**Kick-off: overdrive pedal**

Dealers keep asking us for a guitar overdrive pedal for players who stand in front of a row of pedals and change their sound in mid-song. Sales expects about 3,000 a year.

It needs adjustable volume, tone and drive, plus two two-way settings: mid boost and drive mode. The foot turns the effect on and off, and a light shows when it is on. When off, the guitar must pass straight through, even with the power lost.

**Must connect to**
- Audio leads with 6.35 mm plugs, 31 mm long, with barrels up to 15 mm across. Guitar in on the player's right, amplifier out on the left.
- Pedalboard supplies: 9 V DC, 5.5 x 2.1 mm barrel, centre negative, plug body up to 11 mm across. A battery would be welcome but isn't required.

**Targets**
- At most 125 mm long, 75 mm wide over the sockets and 55 mm high over the controls, to suit pedalboards and their cases.
- At most 300 g.
- 400 N on the footswitch without damage: a heavy player stamping.
- At least 10 mm of finger room between neighbouring knobs.
- Footswitches wear out. A repairer must be able to change one without removing the circuit board.
- No added hum beside a power supply, and it must pass the EMC rules for audio equipment.
- A bright green face that stands out on a dim stage and doesn't lose its colour to shoes.
- Dry indoor use.

**Cost**
Parts, labour and tooling spread over two years: 45 dollars a pedal at most.

**Shop**
We have assembly benches, a surface-mount line, CNC lathes and mills, saws, a press brake and a laser cutter. Regular suppliers do injection moulding, extrusion, casting, stamping, plating, anodising, powder coating, printing and circuit boards. Distributors carry the usual components and hardware.

The designer's answer:

**Two plugs nose to nose**

The plugs come in from both sides, so they set the width. If the sockets face each other, I need 2 x 31 = 62 mm between their mouths. A box 60 mm wide, with socket bushings standing 3.9 mm out of each wall, gives 66.7 mm, and the plug tips stop 4.7 mm apart. Staggered sockets would allow a narrower box but would use length, and the 75 mm limit doesn't ask for it.

The power socket goes on the right wall, nearer the player, 16.5 mm from the input's axis. The two largest plug bodies need 7.5 + 5.5 = 13 mm, so 3.5 mm remains between them. With a centre-negative plug the outer barrel is positive, and the box will be earthed, so this socket has to be an insulated one.

Three knobs in a row across the box look tidy, but they fail on finger room. Even at the width limit, the outer 16.5 mm potentiometers (pots) can sit only 23 mm from the middle, which leaves 8 mm between 15 mm knobs. I set them in a triangle instead: two at 18.5 mm either side and the third 20.5 mm nearer the player. The centres are then 27.6 mm apart and the gap is 12.6 mm. The toggles flank the middle knob, and the lamp sits at the far end.

The footswitch goes 21 mm on the player's side of the middle. The rubber feet are 41 mm either way, so a press always lands between them. The box comes out 112 mm long.

A battery would fit only tightly, and mass settles it: the pedal comes to 260 g, and a 9 V block of about 45 g takes it past 300 g. I leave it out.

**What the box is made of**

The body and lid together hold about 47 cm³ of metal at 2 mm walls. In aluminium that is 127 g. In zinc it is 315 g, over the limit before anything is fitted. Folded 1.2 mm steel would weigh about 225 g, and with 130 g of contents it fails too. Milling the body from solid turns a 181 cm³ block into a 31 cm³ part, which the cost target won't bear. At 3,000 a year two small dies are the better spend, so I choose pressure die-cast A380, brushed.

To keep the dies simple, everything draws straight out from the seam. The walls have 2 degrees of draft, and the side holes are drilled afterwards, so no slides are needed. Four corner posts are tapped M3 for the lid. The lid is 4 mm deep with a 2 mm floor, and a low lip with 0.35 mm of play locates it.

The metal box also screens the circuit. Toothed washers under the audio sockets bite into it and earth it.

**Keeping the foot off the circuit**

I could solder the footswitch and sockets to one large board and save most of the wiring. Then a worn switch means removing the board, and the foot's load sits next to soldered joints. I wire them instead, as I do the toggles: 17 wires, paid for in bench time.

The foot's force goes from button to bushing, to the nut on top, through the face into the box, and down through the lid and feet. The nut is 19 mm across flats and bears on about 180 mm², so 400 N presses the face with 2.2 MPa.

The switch is a latching three-pole type. Two poles join input straight to output when off, with or without power. The third lights the lamp when on and earths the circuit's idle input when off.

The board is 1.6 mm glass epoxy, 51 x 44.5 mm, and hangs from the pots. Their legs are soldered into it, and 2 mm foam pads hold it off their backs. The middle pot faces the other way from the outer two. Turned like them, its legs would land 3.5 mm on the player's side of the middle, beyond the board and in the path of the plugs. Because the pots face different ways, I specify round shafts and knobs with set screws, so each pointer can be set at any angle.

Height adds up from the floor: feet 2, box 31, face 2, gap 0.5 and knob 14, which makes 49.5 mm. The knob bottoms on its shaft, so a shaft 10 mm longer would put it at 59.5 mm, over the limit. I take 15 mm shafts.

**Clamping through a plastic face**

Paint would give the green, but shoes scrape it off. Clear green acrylic is coloured right through and lets the brushed metal show. It is laser cut from 2 mm sheet, with no tooling. Its weakness is crazing under load, and I hold it below 10 MPa.

The pots need firm clamping, since a knob turned hard against its stop tries to spin the whole unit. Their nuts go on bare metal, inside 13 mm holes in the acrylic that the knobs cover. This also saves thread: the bushing has 1.6 mm to spare, and with 2 mm of acrylic under the nut it would be 0.4 mm short.

The toggles' nuts do sit on the acrylic and help hold it down. At 0.15 N m an M5 nut pulls about 0.15 / (0.2 x 0.005) = 150 N. On some 20 mm² that is 7.6 MPa, so 0.15 N m is the most allowed. The footswitch's nut has no torque set yet. With the foot's 400 N on it, 10 MPa leaves 1,400 N of pull, or 3.3 N m at most. The toggles' bushings are short as well. A spot face 0.8 mm deep inside the top gives 0.4 mm of spare thread; without it they would be 0.4 mm short.

Knobs and the footswitch's top nut are turned from 6061 bar, and the nut is anodised green. Pots, toggles, footswitch, sockets, lamp, screws and feet are bought.

**Putting it together**

The board is populated, tested and wired on the bench. The foam pads are then stuck on, and the pots and lamp are soldered to it in a jig drilled like the top of the box. This unit goes into the body from below, and the pots' nuts are tightened before the face goes on. The toggles follow, through cut-away corners of the board, then the sockets and the footswitch. The wires' free ends are soldered to lugs that the iron reaches through the open underside. Knobs, lid and feet come last.

**Against the brief**

- Controls and light: three knobs, two toggles and a lamp are in place; the circuit behind them isn't in the model yet and must be drawn up.
- Size: met, 112 mm long (limit 125), 67 mm over the sockets (75) and 49.5 mm over the knobs (55).
- Mass: met, 260 g of the 300 allowed.
- 400 N on the footswitch: to be tested. The box's top, the lid and the feet are all in the path.
- Finger room: met, 12.6 mm at the closest pair of knobs, where 10 is asked.
- Plugs and supply: met, with 4.7 mm between plug tips and 3.5 mm between plug bodies.
- Straight through when off: met, by mechanical contacts.
- Changing the footswitch: met. Its nine lugs are unsoldered, the top nut comes off and it drops out; the board stays.
- Hum and EMC: to be tested.
- Green face: met for lasting colour, which goes right through; scratching, and how bright it looks on a dim stage, are to be tested.
- Dry indoor use: met. Nothing is sealed, so a spilled drink gets in.
- Cost: not costed. Quotes for parts and dies and a timed build must show 45 dollars or less, with tooling spread over 6,000 pedals. Straight-draw dies, a laser-cut face, and one type each of knob, toggle and audio socket serve it; the hand wiring works against it.

Some weak spots stay open. The top is only 1.2 mm thick under the toggles, and the lid's lip is about as thin; the caster must confirm both. An overtightened toggle nut will craze the face, so the bench needs a driver set to 0.15 N m. The middle knob's edge is 26 mm from the footswitch's centre and its top is 1 mm above the unpressed button, so a flat shoe set too far forward meets the knob first. The button must stand 5 mm higher to keep the knob below the pressed button.

design.py (build123d, millimetres) builds the pieces and their assembly, and ends with product, the parts list, where each made piece names the folder of its shop programs.

FILE: design.py
"""Guitar overdrive pedal: a die-cast box under a green acrylic faceplate."""
from math import radians, tan

from build123d import *


# Box
WIDTH, LENGTH, CORNER_R = 60, 112, 5
BODY_H, LID_H, DRAFT = 27, 4, 2
TOP_R, LID_R = 1.5, 1
WALL, POST_R, BLEND_R, ROOT_R = 2, 3, 2.8, 0.8
SPOT_D, SPOT_H = 10.5, 0.8  # spot faces inside the top leave the toggles thread to spare
LIP_W, LIP_H, LIP_R, LIP_PLAY, LIP_DRAFT = 1.2, 1.5, 0.3, 0.35, 5
TAP_D, TAP_DRILL, TAP_DEPTH, DRILL_DEPTH = 3, 2.5, 7.5, 9  # M3
SCREW_L, SCREW_HOLE, HEAD_D = 10, 3.4, 6.72  # ISO 10642 M3
FOOT_D, FOOT_H, FOOT_X, FOOT_Y = 10, 2, 20, 41
PLATE_W, PLATE_L, PLATE_R, PLATE_T = 54.5, 105, 3, 2

# Layout, from the middle of the box
POTS = {"Volume": (-18.5, 33, -1), "Tone": (0, 12.5, 1), "Drive": (18.5, 33, -1)}  # x, y, the legs' way along y
TOGGLES = {"Boost": (-21, 9, 1), "Mode": (21, 9, -1)}  # x, y, lever toward (1) or from (-1) the player
TOGGLES_AT = [at[:2] for at in TOGGLES.values()]
LAMP_AT, STOMP_AT = (0, 45), (0, -21)
JACK_Y, POWER_Y, SOCKET_H = -5, -21.5, 15  # SOCKET_H: the sockets' axes above the seam
CORNERS = [(-1, -1), (1, -1), (1, 1), (-1, 1)]
SCREWS = [(i * (WIDTH / 2 - CORNER_R), j * (LENGTH / 2 - CORNER_R)) for i, j in CORNERS]
FEET = [(i * FOOT_X, j * FOOT_Y) for i, j in CORNERS]
PANEL_HOLES = [  # places, diameter in the body, diameter in the faceplate
    (TOGGLES_AT, 5.4, 5.3),
    ([LAMP_AT], 5.4, 6),
    ([at[:2] for at in POTS.values()], 7.5, 13),  # the pots' nuts clamp the metal, inside the faceplate's holes
    ([STOMP_AT], 12.2, 12.5),
]
JACK_HOLE, POWER_HOLE = 9.8, 8.2

# Knob and dress nut
KNOB_D, KNOB_H, KNOB_EDGE, KNOB_GAP = 15, 14, 0.3, 0.5
POINTER_FROM, POINTER_DEPTH, SWEEP = 3.8, 0.3, 300
RECESS_D, RECESS_H, BORE_D, BORE_MOUTH = 13, 2.5, 6.1, 0.4
GRUB_L, GRUB_Z = 4, 7  # M3 set screw
DRESS_AF, DRESS_H, DRESS_MOUTH = 19, 5.5, 0.5
DOME = [(7.2, DRESS_H), (DRESS_AF / 2, 3.6), (11, 1)]  # radius, height

# Bought units: a bushing starts at its unit's origin; threads as diameter, pitch, length
POT_THREAD, TOGGLE_THREAD, STOMP_THREAD = (7, 0.75, 6.5), (5, 0.5, 5.6), (12, 0.75, 12)
JACK_THREAD, POWER_THREAD = (9.525, 0.794, 6.5), (8, 0.75, 6.2)  # the jack's is 3/8-32
POT_D, POT_H, POT_REACH, POT_PITCH, POT_DECK = 16.5, 9, 16, 5, 3
INSULATOR_D = 15
SHAFT_D, SHAFT_L = 5.95, 15  # a round 6 mm shaft in the middle of its tolerance
PIVOT_Z, LEVER_L, LEVER_BORE, THROW = 2.6, 12, 3.7, 13
TOGGLE_H, PIN_PITCH, PIN_D, LEG_D = 9.5, 2.54, 0.7, 1
BUTTON_D, BUTTON_H, STEM_D, STROKE = 10, 5, 8, 3.5
CASE_H, LUG_L, LUG_PITCH = 16, 4, 5.3
JACK_BACK, JACK_LUGS = 4.5, {"sleeve": (5, 5), "tip": (5, -5)}
POWER_BACK, POWER_LUG, SLEEVE_D, SLEEVE_L = 9, 3.5, 6.1, 9.5
SLEEVE_RIM = (6.8, 0.3)
LAMP_D, LAMP_H = 5, 8.6
SPACER_H = 8

# Panel nuts as thread, flats, height; washers as thread, diameter, thickness
TOGGLE_NUT, JACK_NUT, POWER_NUT = (TOGGLE_THREAD, 7, 1.6), (JACK_THREAD, 12.7, 2.4), (POWER_THREAD, 11, 1.8)
POT_NUT, STOMP_NUT = (POT_THREAD, 10, 2), (STOMP_THREAD, 14, 2)
JACK_WASHER = (JACK_THREAD, 15, 0.5)
LOCK_T = 0.6
POT_WASHER, JACK_LOCK, STOMP_LOCK = (POT_THREAD, 12, 0.4), (JACK_THREAD, 13, LOCK_T), (STOMP_THREAD, 16, LOCK_T)
POT_LOCK, TOGGLE_LOCK = (POT_THREAD, 12, 0.5), (TOGGLE_THREAD, 8, 0.4)
STOMP_DROP = 3  # the footswitch's case under the top, as its back nut sets it
DRESS_TURN, POWER_TURN, TOGGLE_TURNS, JACK_TURNS = 36, 15, (30, 0), (40, 0)  # where the nuts come tight

# Board
BOARD_W, BOARD_Y, BOARD_T, BOARD_GAP, NOTCH = 51, (4.5, 49), 1.6, 2, 5
BAY_X, BAY_Y, BAY_R = 16, 15, 1  # the near corners are cut away for the toggles
LEAD_PLAY, LEAD_OUT, WIRE_HOLE = 0.3, 1.2, 1
INNER_X, OUTER_X, EARTH_Y, LIVE_Y, TOGGLE_WIRE_Y = 11, 14, 6.5, 9.5, 21  # wire holes lie clear of the pots' cans
PADS = {  # reference: hole, places
    **{f"RV{n}": (LEG_D + LEAD_PLAY, [(x - k * way * POT_PITCH, y + way * POT_REACH) for k in (-1, 0, 1)])
       for n, (x, y, way) in enumerate(POTS.values(), 1)},
    "SW1": (WIRE_HOLE, [(TOGGLES_AT[0][0] + k * PIN_PITCH, TOGGLE_WIRE_Y) for k in (-1, 0)]),  # near lug, common
    "SW2": (WIRE_HOLE, [(TOGGLES_AT[1][0] - k * PIN_PITCH, TOGGLE_WIRE_Y) for k in (-1, 0, 1)]),  # near lug, common, far lug
    "D1": (PIN_D + LEAD_PLAY, [(LAMP_AT[0] + k * PIN_PITCH / 2, LAMP_AT[1]) for k in (-1, 1)]),
    "J1": (WIRE_HOLE, [(OUTER_X, LIVE_Y), (INNER_X, EARTH_Y)]),  # supply: plus, earth
    "J2": (WIRE_HOLE, [(-OUTER_X, LIVE_Y), (-INNER_X, EARTH_Y), (-INNER_X, LIVE_Y), (INNER_X, LIVE_Y)]),  # footswitch: out, earth, lamp, in
    "J3": (WIRE_HOLE, [(OUTER_X, EARTH_Y)]),  # input sleeve
    "J4": (WIRE_HOLE, [(-OUTER_X, EARTH_Y)]),  # output sleeve
}

# Heights above the floor
SEAM = FOOT_H + LID_H
TOP = SEAM + BODY_H
CEILING, FACE = TOP - WALL, TOP + PLATE_T
POT_Z, TOGGLE_Z, STOMP_Z = CEILING - POT_LOCK[2], CEILING + SPOT_H - TOGGLE_LOCK[2], CEILING - STOMP_DROP
BOARD_Z = POT_Z - POT_H - BOARD_GAP - BOARD_T
LAMP_Z = BOARD_Z + BOARD_T + SPACER_H
BORE_H = POT_Z + SHAFT_L - FACE - KNOB_GAP  # the knob bottoms on its shaft, clear of the faceplate

UP = (Align.CENTER, Align.CENTER, Align.MIN)
DOWN = (Align.CENTER, Align.CENTER, Align.MAX)


def room(height, taper, edge_r, inset=0):
    # The drafted space inside the walls and corner posts, from the seam upward
    wall, post = WALL + inset, POST_R + inset
    with BuildPart() as space:
        with BuildSketch() as outline:
            Rectangle(WIDTH - 2 * wall, LENGTH - 2 * wall)
            with GridLocations(WIDTH, LENGTH, 2, 2):
                RectangleRounded(2 * (CORNER_R + post), 2 * (CORNER_R + post), post, mode=Mode.SUBTRACT)
            xs, ys = outline.vertices().group_by(Axis.X), outline.vertices().group_by(Axis.Y)
            fillet(xs[0] + xs[-1] + ys[0] + ys[-1], BLEND_R - inset)
        extrude(amount=height)
        draft(space.faces().filter_by(Plane.XY, reverse=True), Plane.XY, taper)
        fillet(space.edges().group_by(Axis.Z)[-1], edge_r)
    return space.part


def body_casting():
    with BuildPart() as casting:
        with BuildSketch():
            RectangleRounded(WIDTH, LENGTH, CORNER_R)
        extrude(amount=BODY_H)
        draft(casting.faces().filter_by(Plane.XY, reverse=True), Plane.XY, DRAFT)
        fillet(casting.edges().group_by(Axis.Z)[-1], TOP_R)
        add(room(BODY_H - WALL, DRAFT, ROOT_R), mode=Mode.SUBTRACT)
    return casting.part


def make_body():
    with BuildPart() as body:
        add(body_casting())
        for places, d, _ in PANEL_HOLES:
            with Locations(Plane.XY.offset(BODY_H)), Locations(*places):
                Hole(d / 2, WALL)
        with Locations(Plane.XY.offset(BODY_H - WALL)), Locations(*TOGGLES_AT):
            Cylinder(SPOT_D / 2, SPOT_H, align=UP, mode=Mode.SUBTRACT)
        for side, y, d in ((1, JACK_Y, JACK_HOLE), (-1, JACK_Y, JACK_HOLE), (1, POWER_Y, POWER_HOLE)):
            with Locations(Plane((side * WIDTH / 2, y, SOCKET_H), z_dir=(side, 0, 0))):
                Hole(d / 2, 2 * WALL)
        with Locations(*SCREWS):
            Cylinder(TAP_D / 2, TAP_DEPTH, align=UP, mode=Mode.SUBTRACT)
            Cylinder(TAP_DRILL / 2, DRILL_DEPTH, align=UP, mode=Mode.SUBTRACT)
    return body.part


def lid_casting():
    with BuildPart() as casting:
        with BuildSketch():
            RectangleRounded(WIDTH, LENGTH, CORNER_R)
        extrude(amount=-LID_H)
        draft(casting.faces().filter_by(Plane.XY, reverse=True), Plane.XY, -DRAFT)
        fillet(casting.edges().group_by(Axis.Z)[0], LID_R)
        add(room(LIP_H, LIP_DRAFT, LIP_R, LIP_PLAY))
        with Locations(Pos(Z=LIP_H) * Rot(X=180)):
            add(room(LIP_H + LID_H - WALL, LIP_DRAFT, ROOT_R, LIP_PLAY + LIP_W), mode=Mode.SUBTRACT)
    return casting.part


def make_lid():
    with BuildPart() as lid:
        add(lid_casting())
        with Locations(*[Pos(x, y, -LID_H) * Rot(X=180) for x, y in SCREWS]):
            CounterSinkHole(SCREW_HOLE / 2, HEAD_D / 2, LID_H, 90)
    return lid.part


def make_faceplate():
    with BuildPart() as plate:
        with BuildSketch():
            RectangleRounded(PLATE_W, PLATE_L, PLATE_R)
            for places, _, d in PANEL_HOLES:
                with Locations(*places):
                    Circle(d / 2, mode=Mode.SUBTRACT)
        extrude(amount=PLATE_T)
    return plate.part


def make_knob():
    """The pointer lies along -x, the set screw along +x."""
    with BuildPart() as knob:
        Cylinder(KNOB_D / 2, KNOB_H, align=UP)
        chamfer(knob.edges().filter_by(GeomType.CIRCLE), KNOB_EDGE)
        Cylinder(RECESS_D / 2, RECESS_H, align=UP, mode=Mode.SUBTRACT)
        with Locations(Pos(Z=RECESS_H) * Rot(X=180)):
            CounterSinkHole(BORE_D / 2, BORE_D / 2 + BORE_MOUTH, BORE_H - RECESS_H, 90)  # for a 6 mm pot shaft
        with Locations(Plane.YZ.offset(KNOB_D / 2)), Locations((0, GRUB_Z)):
            Hole(TAP_D / 2, KNOB_D / 2)
        with BuildSketch(Plane.YZ.offset(-POINTER_FROM)):
            Polygon((0, KNOB_H - POINTER_DEPTH), (POINTER_DEPTH, KNOB_H), (-POINTER_DEPTH, KNOB_H), align=None)
        extrude(amount=-KNOB_D / 2, mode=Mode.SUBTRACT)
        with Locations((-POINTER_FROM, 0, KNOB_H)):
            Cone(0, POINTER_DEPTH, POINTER_DEPTH, rotation=(0, 0, 90), align=DOWN, mode=Mode.SUBTRACT)
    return knob.part


def make_dress_nut():
    with BuildPart() as dress:
        with BuildSketch(Plane.XZ):
            with BuildLine():
                ThreePointArc(*DOME)
                Polyline(DOME[-1], (DOME[-1][0], 0), (0, 0), (0, DRESS_H), DOME[0])
            make_face()
        revolve(axis=Axis.Z)
        with BuildSketch():
            RegularPolygon(DRESS_AF / 2, 6, major_radius=False)
        extrude(amount=DRESS_H, mode=Mode.INTERSECT)
        with Locations(Pos(Z=DRESS_H), Rot(X=180)):
            CounterSinkHole(STOMP_THREAD[0] / 2, STOMP_THREAD[0] / 2 + DRESS_MOUTH, DRESS_H, 90)  # M12 x 0.75
    return dress.part


def make_board():
    with BuildPart() as board:
        with BuildSketch() as outline:
            with Locations((0, sum(BOARD_Y) / 2)):
                Rectangle(BOARD_W, BOARD_Y[1] - BOARD_Y[0])
            chamfer(outline.vertices().group_by(Axis.Y)[-1], NOTCH)  # clears the corner posts
            with Locations((-BOARD_W / 2, BOARD_Y[0]), (BOARD_W / 2, BOARD_Y[0])):
                RectangleRounded(BOARD_W - 2 * BAY_X, 2 * (BAY_Y - BOARD_Y[0]), BAY_R, mode=Mode.SUBTRACT)
            for d, places in PADS.values():
                with Locations(*places):
                    Circle(d / 2, mode=Mode.SUBTRACT)
        extrude(amount=BOARD_T)
    return board.part


def make_pot():
    # 16 mm pot with legs bent back to the board; a toothed washer keys it in place of a locating tab
    with BuildPart() as pot:
        Cylinder(POT_THREAD[0] / 2, POT_THREAD[2], align=UP)
        Cylinder(SHAFT_D / 2 + 0.025, POT_THREAD[2], align=UP, mode=Mode.SUBTRACT)
        Cylinder(6, POT_H, align=DOWN)
        with Locations((0, 0, -POT_H)):
            Cylinder(POT_D / 2, POT_H - 1.5, align=UP)
        with Locations((0, -7, -POT_DECK)):
            Box(15, 11, 1.2)
        with Locations((0, -POT_REACH, -POT_DECK)), GridLocations(POT_PITCH, 0, 3, 1):
            Cylinder(LEG_D / 2, POT_Z - POT_DECK - BOARD_Z + LEAD_OUT, align=DOWN)
            with Locations((0, 2, 0)):
                Box(1.6, 5.5, 0.4)
    return pot.part


def make_shaft():
    # Round 6 mm shaft: the knob's set screw bites at any angle, whichever way the pot faces
    with BuildPart() as shaft:
        Cylinder(SHAFT_D / 2, SHAFT_L, align=UP)
        chamfer(shaft.edges().sort_by(Axis.Z)[-1], 0.3)
    return shaft.part


def make_toggle():
    with BuildPart() as toggle:
        Cylinder(TOGGLE_THREAD[0] / 2, TOGGLE_THREAD[2], align=UP)
        Box(5.1, 8.1, TOGGLE_H, align=DOWN)  # case with three lugs
        with Locations((0, 0, -TOGGLE_H)), GridLocations(0, PIN_PITCH, 1, 3):
            Box(1.6, 0.5, LUG_L, align=DOWN)
        with Locations((0, 0, TOGGLE_THREAD[2])):
            CounterSinkHole(LEVER_BORE / 2, LEVER_BORE / 2 + 0.2, TOGGLE_THREAD[2] - PIVOT_Z + LEVER_BORE / 2, 90)
    return toggle.part


def make_lever():
    with BuildPart() as lever:
        Sphere(LEVER_BORE / 2 - 0.03)
        Cone(1.05, 1.25, LEVER_L, align=UP)
        fillet(lever.edges().sort_by(Axis.Z)[-1], 1.15)
    return lever.part


def make_footswitch():
    with BuildPart() as switch:
        Cylinder(STOMP_THREAD[0] / 2, STOMP_THREAD[2], align=UP)
        chamfer(switch.edges().sort_by(Axis.Z)[-1], 0.4)
        Cylinder(STEM_D / 2 + 0.05, STOMP_THREAD[2], align=UP, mode=Mode.SUBTRACT)
        Box(18, 17, CASE_H, align=DOWN)  # case with nine lugs
        with Locations((0, 0, -CASE_H)), GridLocations(LUG_PITCH, LUG_PITCH, 3, 3):
            Box(2.2, 0.6, LUG_L, align=DOWN)
    return switch.part


def make_button():
    with BuildPart() as button:
        Cylinder(BUTTON_D / 2, BUTTON_H, align=UP)
        fillet(button.edges().filter_by(GeomType.CIRCLE), 0.5)
        Cylinder(STEM_D / 2, STOMP_THREAD[2], align=DOWN)
    return button.part


def make_jack():
    with BuildPart() as jack:
        Cylinder(JACK_THREAD[0] / 2, JACK_THREAD[2], align=UP)
        chamfer(jack.edges().sort_by(Axis.Z)[-1], 0.4)
        Cylinder(6.5, JACK_BACK, align=DOWN)  # flange, wafers and lugs
        with Locations((0, 0, -JACK_BACK)):
            Cylinder(8.5, JACK_BACK - 1, align=UP)
            with Locations(*JACK_LUGS.values()):
                Box(0.5, 2.5, LUG_L, align=DOWN)
        with Locations((0, 0, JACK_THREAD[2])):
            CounterSinkHole(3.2, 3.5, JACK_THREAD[2] + JACK_BACK, 90)  # for a 6.35 mm plug
        with BuildSketch(Plane.XZ):  # tip spring
            with BuildLine():
                Polyline((-7, 1 - JACK_BACK), (-6, -14.5), (-2.8, -18.5), (-4.8, -21.5))
                offset(amount=0.25)
            make_face()
        extrude(amount=2.2, both=True)
    return jack.part


def make_power_socket():
    with BuildPart() as socket:
        Cylinder(POWER_THREAD[0] / 2, POWER_THREAD[2], align=UP)
        chamfer(socket.edges().sort_by(Axis.Z)[-1], 0.4)
        Cylinder(6, POWER_BACK, align=DOWN)  # case with two lugs
        with Locations((0, 0, POWER_THREAD[2])):
            CounterBoreHole(SLEEVE_D / 2, SLEEVE_RIM[0] / 2, SLEEVE_RIM[1], SLEEVE_L + 1)
        with Locations((0, 0, -POWER_BACK)), GridLocations(0, 2 * POWER_LUG, 1, 2):
            Box(2.2, 0.5, LUG_L, align=DOWN)
    return socket.part


def make_power_contact():
    """Sleeve and centre pin for a 5.5 x 2.1 barrel plug."""
    with BuildPart() as contact:
        Cylinder(SLEEVE_D / 2, SLEEVE_L + 1, align=DOWN)
        Cylinder(SLEEVE_RIM[0] / 2, SLEEVE_RIM[1], align=DOWN)
        Hole(2.85, SLEEVE_L)
        with Locations((0, 0, -SLEEVE_L)):
            Cylinder(1, SLEEVE_L - 2, align=UP)
    return contact.part


def make_lamp():
    with BuildPart() as lamp:
        Cylinder(LAMP_D / 2, LAMP_H, align=UP)
        fillet(lamp.edges().sort_by(Axis.Z)[-1], LAMP_D / 2 - 0.1)
        Cylinder(2.9, 1, align=UP)
        with GridLocations(PIN_PITCH, 0, 2, 1):
            Cylinder(PIN_D / 2, LAMP_Z - BOARD_Z + LEAD_OUT, align=DOWN)
    return lamp.part


def make_spacer():
    # Stands the lamp upright on the board, at its height
    with BuildPart() as spacer:
        Cylinder(LAMP_D / 2, SPACER_H, align=UP)
        with GridLocations(PIN_PITCH, 0, 2, 1):
            Hole((PIN_D + LEAD_PLAY) / 2)
    return spacer.part


def make_insulator():
    # Sticks the board to a pot's back and keeps the two apart
    with BuildPart() as insulator:
        Cylinder(INSULATOR_D / 2, BOARD_GAP, align=DOWN)
    return insulator.part


def make_nut(thread, flats, height):
    with BuildPart() as nut:
        Cylinder(0.58 * flats, height, align=UP)
        chamfer(nut.edges().filter_by(GeomType.CIRCLE), 0.04 * flats)
        with BuildSketch():
            RegularPolygon(flats / 2, 6, major_radius=False)
            Circle(thread[0] / 2, mode=Mode.SUBTRACT)
        extrude(amount=height, mode=Mode.INTERSECT)
    return nut.part


def make_washer(thread, d, height):
    with BuildPart() as washer:
        Cylinder(d / 2, height, align=UP)
        Hole(thread[0] / 2 + 0.1)
    return washer.part


def make_disc(d, height):
    with BuildPart() as disc:
        Cone(d / 2 - height / 4, d / 2, height, align=DOWN)
    return disc.part


def make_screw(length, head=0):
    """M3 with a hexagon socket: countersunk, or a set screw."""
    with BuildPart() as screw:
        Cylinder(TAP_D / 2, length, align=DOWN)
        chamfer(screw.edges().sort_by(Axis.Z)[0], 0.3)
        if head:
            Cone(TAP_D / 2, head / 2, (head - TAP_D) / 2, align=DOWN)
        with BuildSketch():
            RegularPolygon(1 if head else 0.75, 6, major_radius=False)
        extrude(amount=-1.5, mode=Mode.SUBTRACT)
    return screw.part


def on_wall(side, y):
    """A socket's place on the outside of the right (1) or left (-1) wall, with z pointing out."""
    x = WIDTH / 2 - SOCKET_H * tan(radians(DRAFT))
    return Pos(side * x, y, SEAM + SOCKET_H) * Rot(Z=90 - 90 * side) * Rot(Y=90 - DRAFT)


if __name__ == "__main__":
    pots = [Pos(x, y, POT_Z) * Rot(Z=90 + 90 * way) for x, y, way in POTS.values()]
    knobs = [Pos(x, y, FACE + KNOB_GAP) * Rot(Z=SWEEP / 2 - 90) for x, y, _ in POTS.values()]
    toggles = [Pos(x, y, TOGGLE_Z) for x, y in TOGGLES_AT]
    levers = [Pos(x, y, TOGGLE_Z + PIVOT_Z) * Rot(X=lean * THROW) for x, y, lean in TOGGLES.values()]
    walls, power = [on_wall(1, JACK_Y), on_wall(-1, JACK_Y)], on_wall(1, POWER_Y)
    jacks = [at * Pos(Z=-WALL - LOCK_T) for at in walls]
    on_top, stomp = Pos(Z=TOP - POT_Z), Pos(*STOMP_AT)
    pot, shaft, knob, toggle, lever, jack = make_pot(), make_shaft(), make_knob(), make_toggle(), make_lever(), make_jack()

    assembly = Compound(children=[
        Pos(Z=SEAM) * make_body(),  # Body-1
        Pos(Z=SEAM) * make_lid(),  # Lid-1
        Pos(Z=TOP) * make_faceplate(),  # Faceplate-1
        Pos(Z=BOARD_Z) * make_board(),  # Board-1
        *[at * knob for at in knobs],  # Knob
        stomp * Pos(Z=FACE) * Rot(Z=DRESS_TURN) * make_dress_nut(),  # Dress nut-1
        pots[0] * pot,  # Volume pot-1
        pots[1] * pot,  # Tone pot-1
        pots[2] * pot,  # Drive pot-1
        pots[0] * shaft,  # Volume shaft-1
        pots[1] * shaft,  # Tone shaft-1
        pots[2] * shaft,  # Drive shaft-1
        *[at * Pos(Z=-POT_H) * make_insulator() for at in pots],  # Pot insulator
        *[at * make_washer(*POT_LOCK) for at in pots],  # Pot lock washer
        *[at * on_top * make_washer(*POT_WASHER) for at in pots],  # Pot washer
        *[at * on_top * Pos(Z=POT_WASHER[2]) * make_nut(*POT_NUT) for at in pots],  # Pot nut
        *[at * Pos(SHAFT_D / 2 + GRUB_L, 0, GRUB_Z) * Rot(Y=90) * make_screw(GRUB_L) for at in knobs],  # Set screw
        *[at * toggle for at in toggles],  # Toggle
        *[at * lever for at in levers],  # Toggle lever
        *[at * make_washer(*TOGGLE_LOCK) for at in toggles],  # Toggle lock washer
        *[at * Pos(Z=FACE - TOGGLE_Z) * Rot(Z=a) * make_nut(*TOGGLE_NUT) for at, a in zip(toggles, TOGGLE_TURNS)],  # Toggle nut
        stomp * Pos(Z=STOMP_Z) * make_footswitch(),  # Footswitch-1
        stomp * Pos(Z=STOMP_Z + STOMP_THREAD[2] + STROKE) * make_button(),  # Footswitch button-1
        stomp * Pos(Z=CEILING - LOCK_T) * make_washer(*STOMP_LOCK),  # Footswitch lock washer-1
        stomp * Pos(Z=CEILING - LOCK_T - STOMP_NUT[2]) * make_nut(*STOMP_NUT),  # Footswitch back nut-1
        *[at * jack for at in jacks],  # Jack
        *[at * make_washer(*JACK_LOCK) for at in jacks],  # Jack lock washer
        *[at * make_washer(*JACK_WASHER) for at in walls],  # Jack washer
        *[at * Pos(Z=JACK_WASHER[2]) * Rot(Z=a) * make_nut(*JACK_NUT) for at, a in zip(walls, JACK_TURNS)],  # Jack nut
        power * Pos(Z=-WALL) * make_power_socket(),  # Power socket-1
        power * Pos(Z=POWER_THREAD[2] - WALL) * make_power_contact(),  # Power contact-1
        power * Rot(Z=POWER_TURN) * make_nut(*POWER_NUT),  # Power nut-1
        Pos(*LAMP_AT, LAMP_Z) * make_lamp(),  # LED-1
        Pos(*LAMP_AT, LAMP_Z - SPACER_H) * make_spacer(),  # LED spacer-1
        *[Pos(x, y, FOOT_H) * Rot(X=180) * make_screw(SCREW_L, HEAD_D) for x, y in SCREWS],  # Lid screw
        *[Pos(x, y, FOOT_H) * make_disc(FOOT_D, FOOT_H) for x, y in FEET],  # Foot
    ])

    def threads(male, d, pitch, length):
        return [{"male": male, "d": d, "pitch": pitch, "from": [0, 0, 0], "to": [0, 0, length]}]

    def unit(name, thread, grams, finish="nickel"):
        return {"bought": name, "finish": finish, "grams": grams, "threads": threads(True, *thread)}

    def panel_nut(name, thread, flats, height):
        return {"bought": f"panel nut {name}, {flats} across flats", "material": "brass C360", "finish": "nickel",
                "threads": threads(False, *thread[:2], height)}

    def wire(colour, *through):
        return {"d": 1.2, "finish": f"{colour} plastic", "through": [["box", list(at), list(way)] for at, way in through]}

    def pad(ref, n=0):
        return (*PADS[ref][1][n], BOARD_Z), (0, 0, -1)

    def lug(pole, row, way):
        """Footswitch poles: -1 output, 0 lamp, 1 input. Rows: 1 effect, 0 common, -1 bypass."""
        return (STOMP_AT[0] + pole * LUG_PITCH, STOMP_AT[1] + row * LUG_PITCH, STOMP_Z - CASE_H - LUG_L + 1), way

    def jack_lug(n, name, way):
        return (jacks[n] * Pos(*JACK_LUGS[name], 1 - JACK_BACK - LUG_L)).position, way

    def toggle_wire(colour, n, pin):
        """From the board, under the pot's legs and up through the board's bay to a lug."""
        ref, (x, y) = f"SW{n + 1}", TOGGLES_AT[n]
        bow = (PADS[ref][1][pin][0], BAY_Y, BOARD_Z - 7 + 1.5 * pin), (0, -1, 0)
        return wire(colour, pad(ref, pin), bow, ((x, y + (pin - 1) * PIN_PITCH, TOGGLE_Z - TOGGLE_H - LUG_L + 1), (0, 0, 1)))

    def power_lug(side):
        return (power * Pos(0, side * POWER_LUG, 1 - WALL - POWER_BACK - LUG_L)).position, (0, 0, 1)

    def put(*copies, way=(0, 0, 1), travel=30):
        return {"put": list(copies), "from": list(way), "travel": travel}

    def each(name, count):
        return [f"{name}-{n + 1}" for n in range(count)]

    def outward(at, length=1):
        return Plane(at).z_dir * length

    below, low = (0, 0, -1), SEAM + 1
    tapers = {"Volume": "100k log", "Tone": "20k W taper", "Drive": "100k linear"}
    toggle_name, stomp_name = "sub-miniature toggle switch SPDT on-on 30 V 1 A, solder lugs", "latching footswitch 3PDT 30 V 2 A"
    power_name = "insulated DC socket 5.5 x 2.1, 9 V"

    product = {
        "name": "Guitar overdrive pedal",
        "yearly": 3000,  # an estimate
        "pieces": {
            "Body": {"folder": "body", "material": "aluminium A380", "finish": "brushed aluminium"},
            "Lid": {"folder": "lid", "material": "aluminium A380", "finish": "brushed aluminium"},
            "Faceplate": {"folder": "faceplate", "material": "acrylic", "finish": "clear #7cc62c plastic"},
            "Knob": {"folder": "knob", "material": "aluminium 6061-T6", "finish": "aluminium"},
            "Dress nut": {"folder": "dress_nut", "material": "aluminium 6061-T6", "finish": "#3fb585 anodised aluminium",
                          "threads": threads(False, *STOMP_THREAD[:2], DRESS_H)},
            "Board": {"folder": "board", "material": "FR4", "finish": "green"},
            **{f"{n} pot": unit(f"potentiometer 16 mm {tapers[n]}", POT_THREAD, 8) for n in POTS},
            **{f"{n} shaft": {"bought": f"potentiometer 16 mm {tapers[n]}", "finish": "aluminium", "grams": 2} for n in POTS},
            "Pot insulator": {"bought": f"double-sided adhesive foam pad {INSULATOR_D} x {BOARD_GAP}", "material": "foam", "finish": "black foam"},
            "Pot lock washer": {"bought": "toothed lock washer 7.2 x 12", "finish": "zinc steel"},  # no teeth drawn
            "Pot washer": {"bought": "washer 7.2 x 12 x 0.4", "material": "steel DC01", "finish": "nickel"},
            "Pot nut": panel_nut("M7x0.75", *POT_NUT),
            "Set screw": {"bought": f"ISO4026 M3x{GRUB_L}"},  # with a locking patch on its thread
            "Toggle": unit(toggle_name, TOGGLE_THREAD, 2),  # its case is plastic
            "Toggle lever": {"bought": toggle_name, "finish": "chrome", "grams": 0.6},
            "Toggle lock washer": {"bought": "toothed lock washer 5.2 x 8", "finish": "zinc steel"},  # no teeth drawn
            "Toggle nut": panel_nut("M5x0.5", *TOGGLE_NUT),
            "Footswitch": unit(stomp_name, STOMP_THREAD, 15),  # its case is plastic
            "Footswitch button": {"bought": stomp_name, "finish": "nickel", "grams": 6},
            "Footswitch lock washer": {"bought": "toothed lock washer 12.2 x 16", "finish": "zinc steel"},  # no teeth drawn
            "Footswitch back nut": panel_nut("M12x0.75", *STOMP_NUT),
            "Jack": unit("open-frame mono jack socket 6.35 mm", JACK_THREAD, 8),  # laminate wafers part tip from sleeve
            "Jack lock washer": {"bought": "toothed lock washer 9.7 x 13", "finish": "zinc steel"},  # its teeth earth the box
            "Jack washer": {"bought": "washer 9.7 x 15 x 0.5", "material": "steel DC01", "finish": "nickel"},
            "Jack nut": panel_nut("3/8-32", *JACK_NUT),
            "Power socket": unit(power_name, POWER_THREAD, 2, finish="black plastic"),
            "Power contact": {"bought": power_name, "finish": "nickel", "grams": 1},
            "Power nut": panel_nut("M8x0.75", *POWER_NUT),
            "LED": {"bought": "LED 5 mm white diffused 20 mA, long leads", "finish": "white plastic", "grams": 0.3},
            "LED spacer": {"bought": f"nylon LED spacer {LAMP_D} x {SPACER_H}", "material": "PA6", "finish": "black plastic"},
            "Lid screw": {"bought": f"ISO10642 M3x{SCREW_L}", "finish": "nickel"},
            "Foot": {"bought": f"FOOT {FOOT_D}x{FOOT_H}"},
        },
        "bodies": {
            "box": ["Body-1"],
            **{n: [f"{n} shaft-1", f"Knob-{k}", f"Set screw-{k}"] for k, n in enumerate(POTS, 1)},
            **{n: [f"Toggle lever-{k}"] for k, n in enumerate(TOGGLES, 1)},
            "Button": ["Footswitch button-1"],
        },
        "joins": [
            *[["Board-1", copy, "solder"] for copy in (*[f"{n} pot-1" for n in POTS], "LED-1")],
            *[[f"Pot insulator-{k}", copy, "glue"] for k, n in enumerate(POTS, 1) for copy in (f"{n} pot-1", "Board-1")],
            *[[foot, "Lid-1", "glue"] for foot in each("Foot", 4)],
        ],
        "joints": [
            *[{"name": n.lower(), "type": "hinge", "on": "box", "moves": n, "at": [x, y, POT_Z], "axis": below, "range": [0, SWEEP],
               "holds_by": [f"{n} pot-1", f"{n} shaft-1"]} for n, (x, y, _) in POTS.items()],
            *[{"name": n.lower(), "type": "hinge", "on": "box", "moves": n, "at": [x, y, TOGGLE_Z + PIVOT_Z], "axis": [-lean, 0, 0],
               "range": [0, 2 * THROW], "holds_by": [f"Toggle-{k}", f"Toggle lever-{k}"]} for k, (n, (x, y, lean)) in enumerate(TOGGLES.items(), 1)],
            {"name": "stomp", "type": "slide", "on": "box", "moves": "Button", "at": [*STOMP_AT, FACE], "axis": below, "range": [0, STROKE],
             "holds_by": ["Footswitch-1", "Footswitch button-1"]},  # its own spring returns the button; only the contacts latch
        ],
        "stops": [{"joint": "stomp", "at": STROKE, "between": ["Footswitch button-1", "Footswitch-1"]}],
        "cables": [  # hook-up wires, soldered at both ends
            wire("red", pad("J1", 0), ((13, -4, low), (0, -1, 0)), ((13, -20, low + 5), (0, -1, 0.6)), power_lug(-1)),  # barrel, plus
            wire("black", pad("J1", 1), ((13, -6, low + 5), (0.3, -1, 0)), power_lug(1)),  # centre pin, minus
            wire("black", pad("J3"), jack_lug(0, "sleeve", (1, -1, 1))),
            wire("black", pad("J4"), ((-16, -3, low + 5), (-0.3, -1, 0)), jack_lug(1, "sleeve", (-1, -1, 1))),
            wire("yellow", jack_lug(0, "tip", below), ((14, -19, low), (-1, -1, 0)), lug(1, 0, (-1, 0, 0))),
            wire("blue", jack_lug(1, "tip", below), ((-15, -14, low), (1, -1, 0)), lug(-1, 0, (1, 0, 0))),
            wire("blue", pad("J2", 0), ((-12, -3, low), (0.5, -1, 0)), lug(-1, 1, (0.5, -1, 0))),
            wire("black", pad("J2", 1), ((-8, -3, low + 4), (0.5, -1, 0)), ((-LUG_PITCH / 2, -14, low + 2), (0, -1, 0)), lug(0, 0, (1, -1, 0))),
            wire("white", pad("J2", 2), ((-4, -3, low + 1), (0.5, -1, 0)), lug(0, 1, (0, -1, 0))),
            wire("yellow", pad("J2", 3), ((8, -3, low + 1), (-0.3, -1, 0)), lug(1, 1, (0, -1, 0))),
            wire("green", lug(-1, -1, (0, -1, 0)), ((0, STOMP_AT[1] - 2 * LUG_PITCH, low + 2), (1, 0, 0)), lug(1, -1, (0, 1, 0))),  # bypass link
            wire("green", lug(0, -1, (1, 1, 0)), ((LUG_PITCH / 2, STOMP_AT[1], low + 2), (0, 1, 0)), lug(1, 1, (1, 1, 0))),  # earths the idle input
            *[toggle_wire(colour, 0, pin) for pin, colour in enumerate(("orange", "grey"))],
            *[toggle_wire(colour, 1, pin) for pin, colour in enumerate(("orange", "grey", "brown"))],
        ],
        "order": [
            {"group": "circuit", "steps": [  # built and tested on the bench; a jig drilled like the box's top holds pots and lamp for soldering
                put("Board-1"),  # its wires are soldered in and trimmed first, while both sides are free
                put(*each("Pot insulator", 3)),
                *[put(f"{n} pot-1", f"{n} shaft-1") for n in POTS],
                put("LED spacer-1"),
                put("LED-1"),
                put(*each("Pot lock washer", 3))]},
            put("Body-1"),
            put("@circuit", way=below, travel=45),
            put(*each("Pot washer", 3)),
            put(*each("Pot nut", 3)),  # 0.7 N m, on bare metal
            put("Faceplate-1"),
            *[step for k, at in enumerate(levers, 1) for step in (
                {"group": f"toggle {k}", "steps": [put(f"Toggle-{k}", f"Toggle lever-{k}"),
                                                   {"put": [f"Toggle lock washer-{k}"], "path": [[0, 0, TOGGLE_THREAD[2]], outward(at, 15)]}]},
                {"put": [f"@toggle {k}"], "path": [[0, 0, CEILING + SPOT_H - TOGGLE_Z - TOGGLE_THREAD[2] - 0.1], outward(at, -6), [0, 0, -35]]},
                {"put": [f"Toggle nut-{k}"], "path": [[0, 0, 2.1], outward(at, 15)]})],  # 0.15 N m at most, on the acrylic
            *[step for k, at in enumerate(walls, 1) for step in (
                {"group": f"jack {k}", "steps": [put(f"Jack-{k}"), put(f"Jack lock washer-{k}", way=outward(at))]},
                {"put": [f"@jack {k}"], "path": [outward(at, -JACK_THREAD[2] - 1), [0, 0, -35]]},
                put(f"Jack washer-{k}", way=outward(at)),
                put(f"Jack nut-{k}", way=outward(at)))],
            {"put": ["Power socket-1", "Power contact-1"], "path": [outward(power, -POWER_THREAD[2] - 1), [0, 0, -35]]},
            put("Power nut-1", way=outward(power)),
            {"group": "switch", "steps": [put("Footswitch-1", "Footswitch button-1"), put("Footswitch back nut-1"), put("Footswitch lock washer-1")]},
            put("@switch", way=below, travel=50),
            put("Dress nut-1"),  # the wires' free ends are then soldered to the lugs, which face the open side
            *[step for k, at in enumerate(knobs, 1) for step in (put(f"Knob-{k}"), put(f"Set screw-{k}", way=Plane(at).x_dir, travel=7))],
            put("Lid-1", way=below),
            put(*each("Lid screw", 4), way=below),
            put(*each("Foot", 4), way=below),
        ],
        "show": [
            {"move": {"stomp": STROKE}, "seconds": 0.6},
            {"light": True, "seconds": 0.3},
            {"move": {"stomp": 0}, "seconds": 0.5},
            {"move": {"drive": 240}, "seconds": 1.2},
            {"move": {"tone": 150, "volume": 180}, "seconds": 1.4},
            {"move": {"boost": 2 * THROW}, "seconds": 0.6},
            {"move": {"mode": 2 * THROW}, "seconds": 0.6},
            {"light": True, "seconds": 0.8},
        ],
        "carries": [{"on": ["Footswitch button-1"], "newtons": 400}],
        "spec": {"volts": 9, "watts": 0.1, "grams": 260, "size": [LENGTH, None, None]},
    }
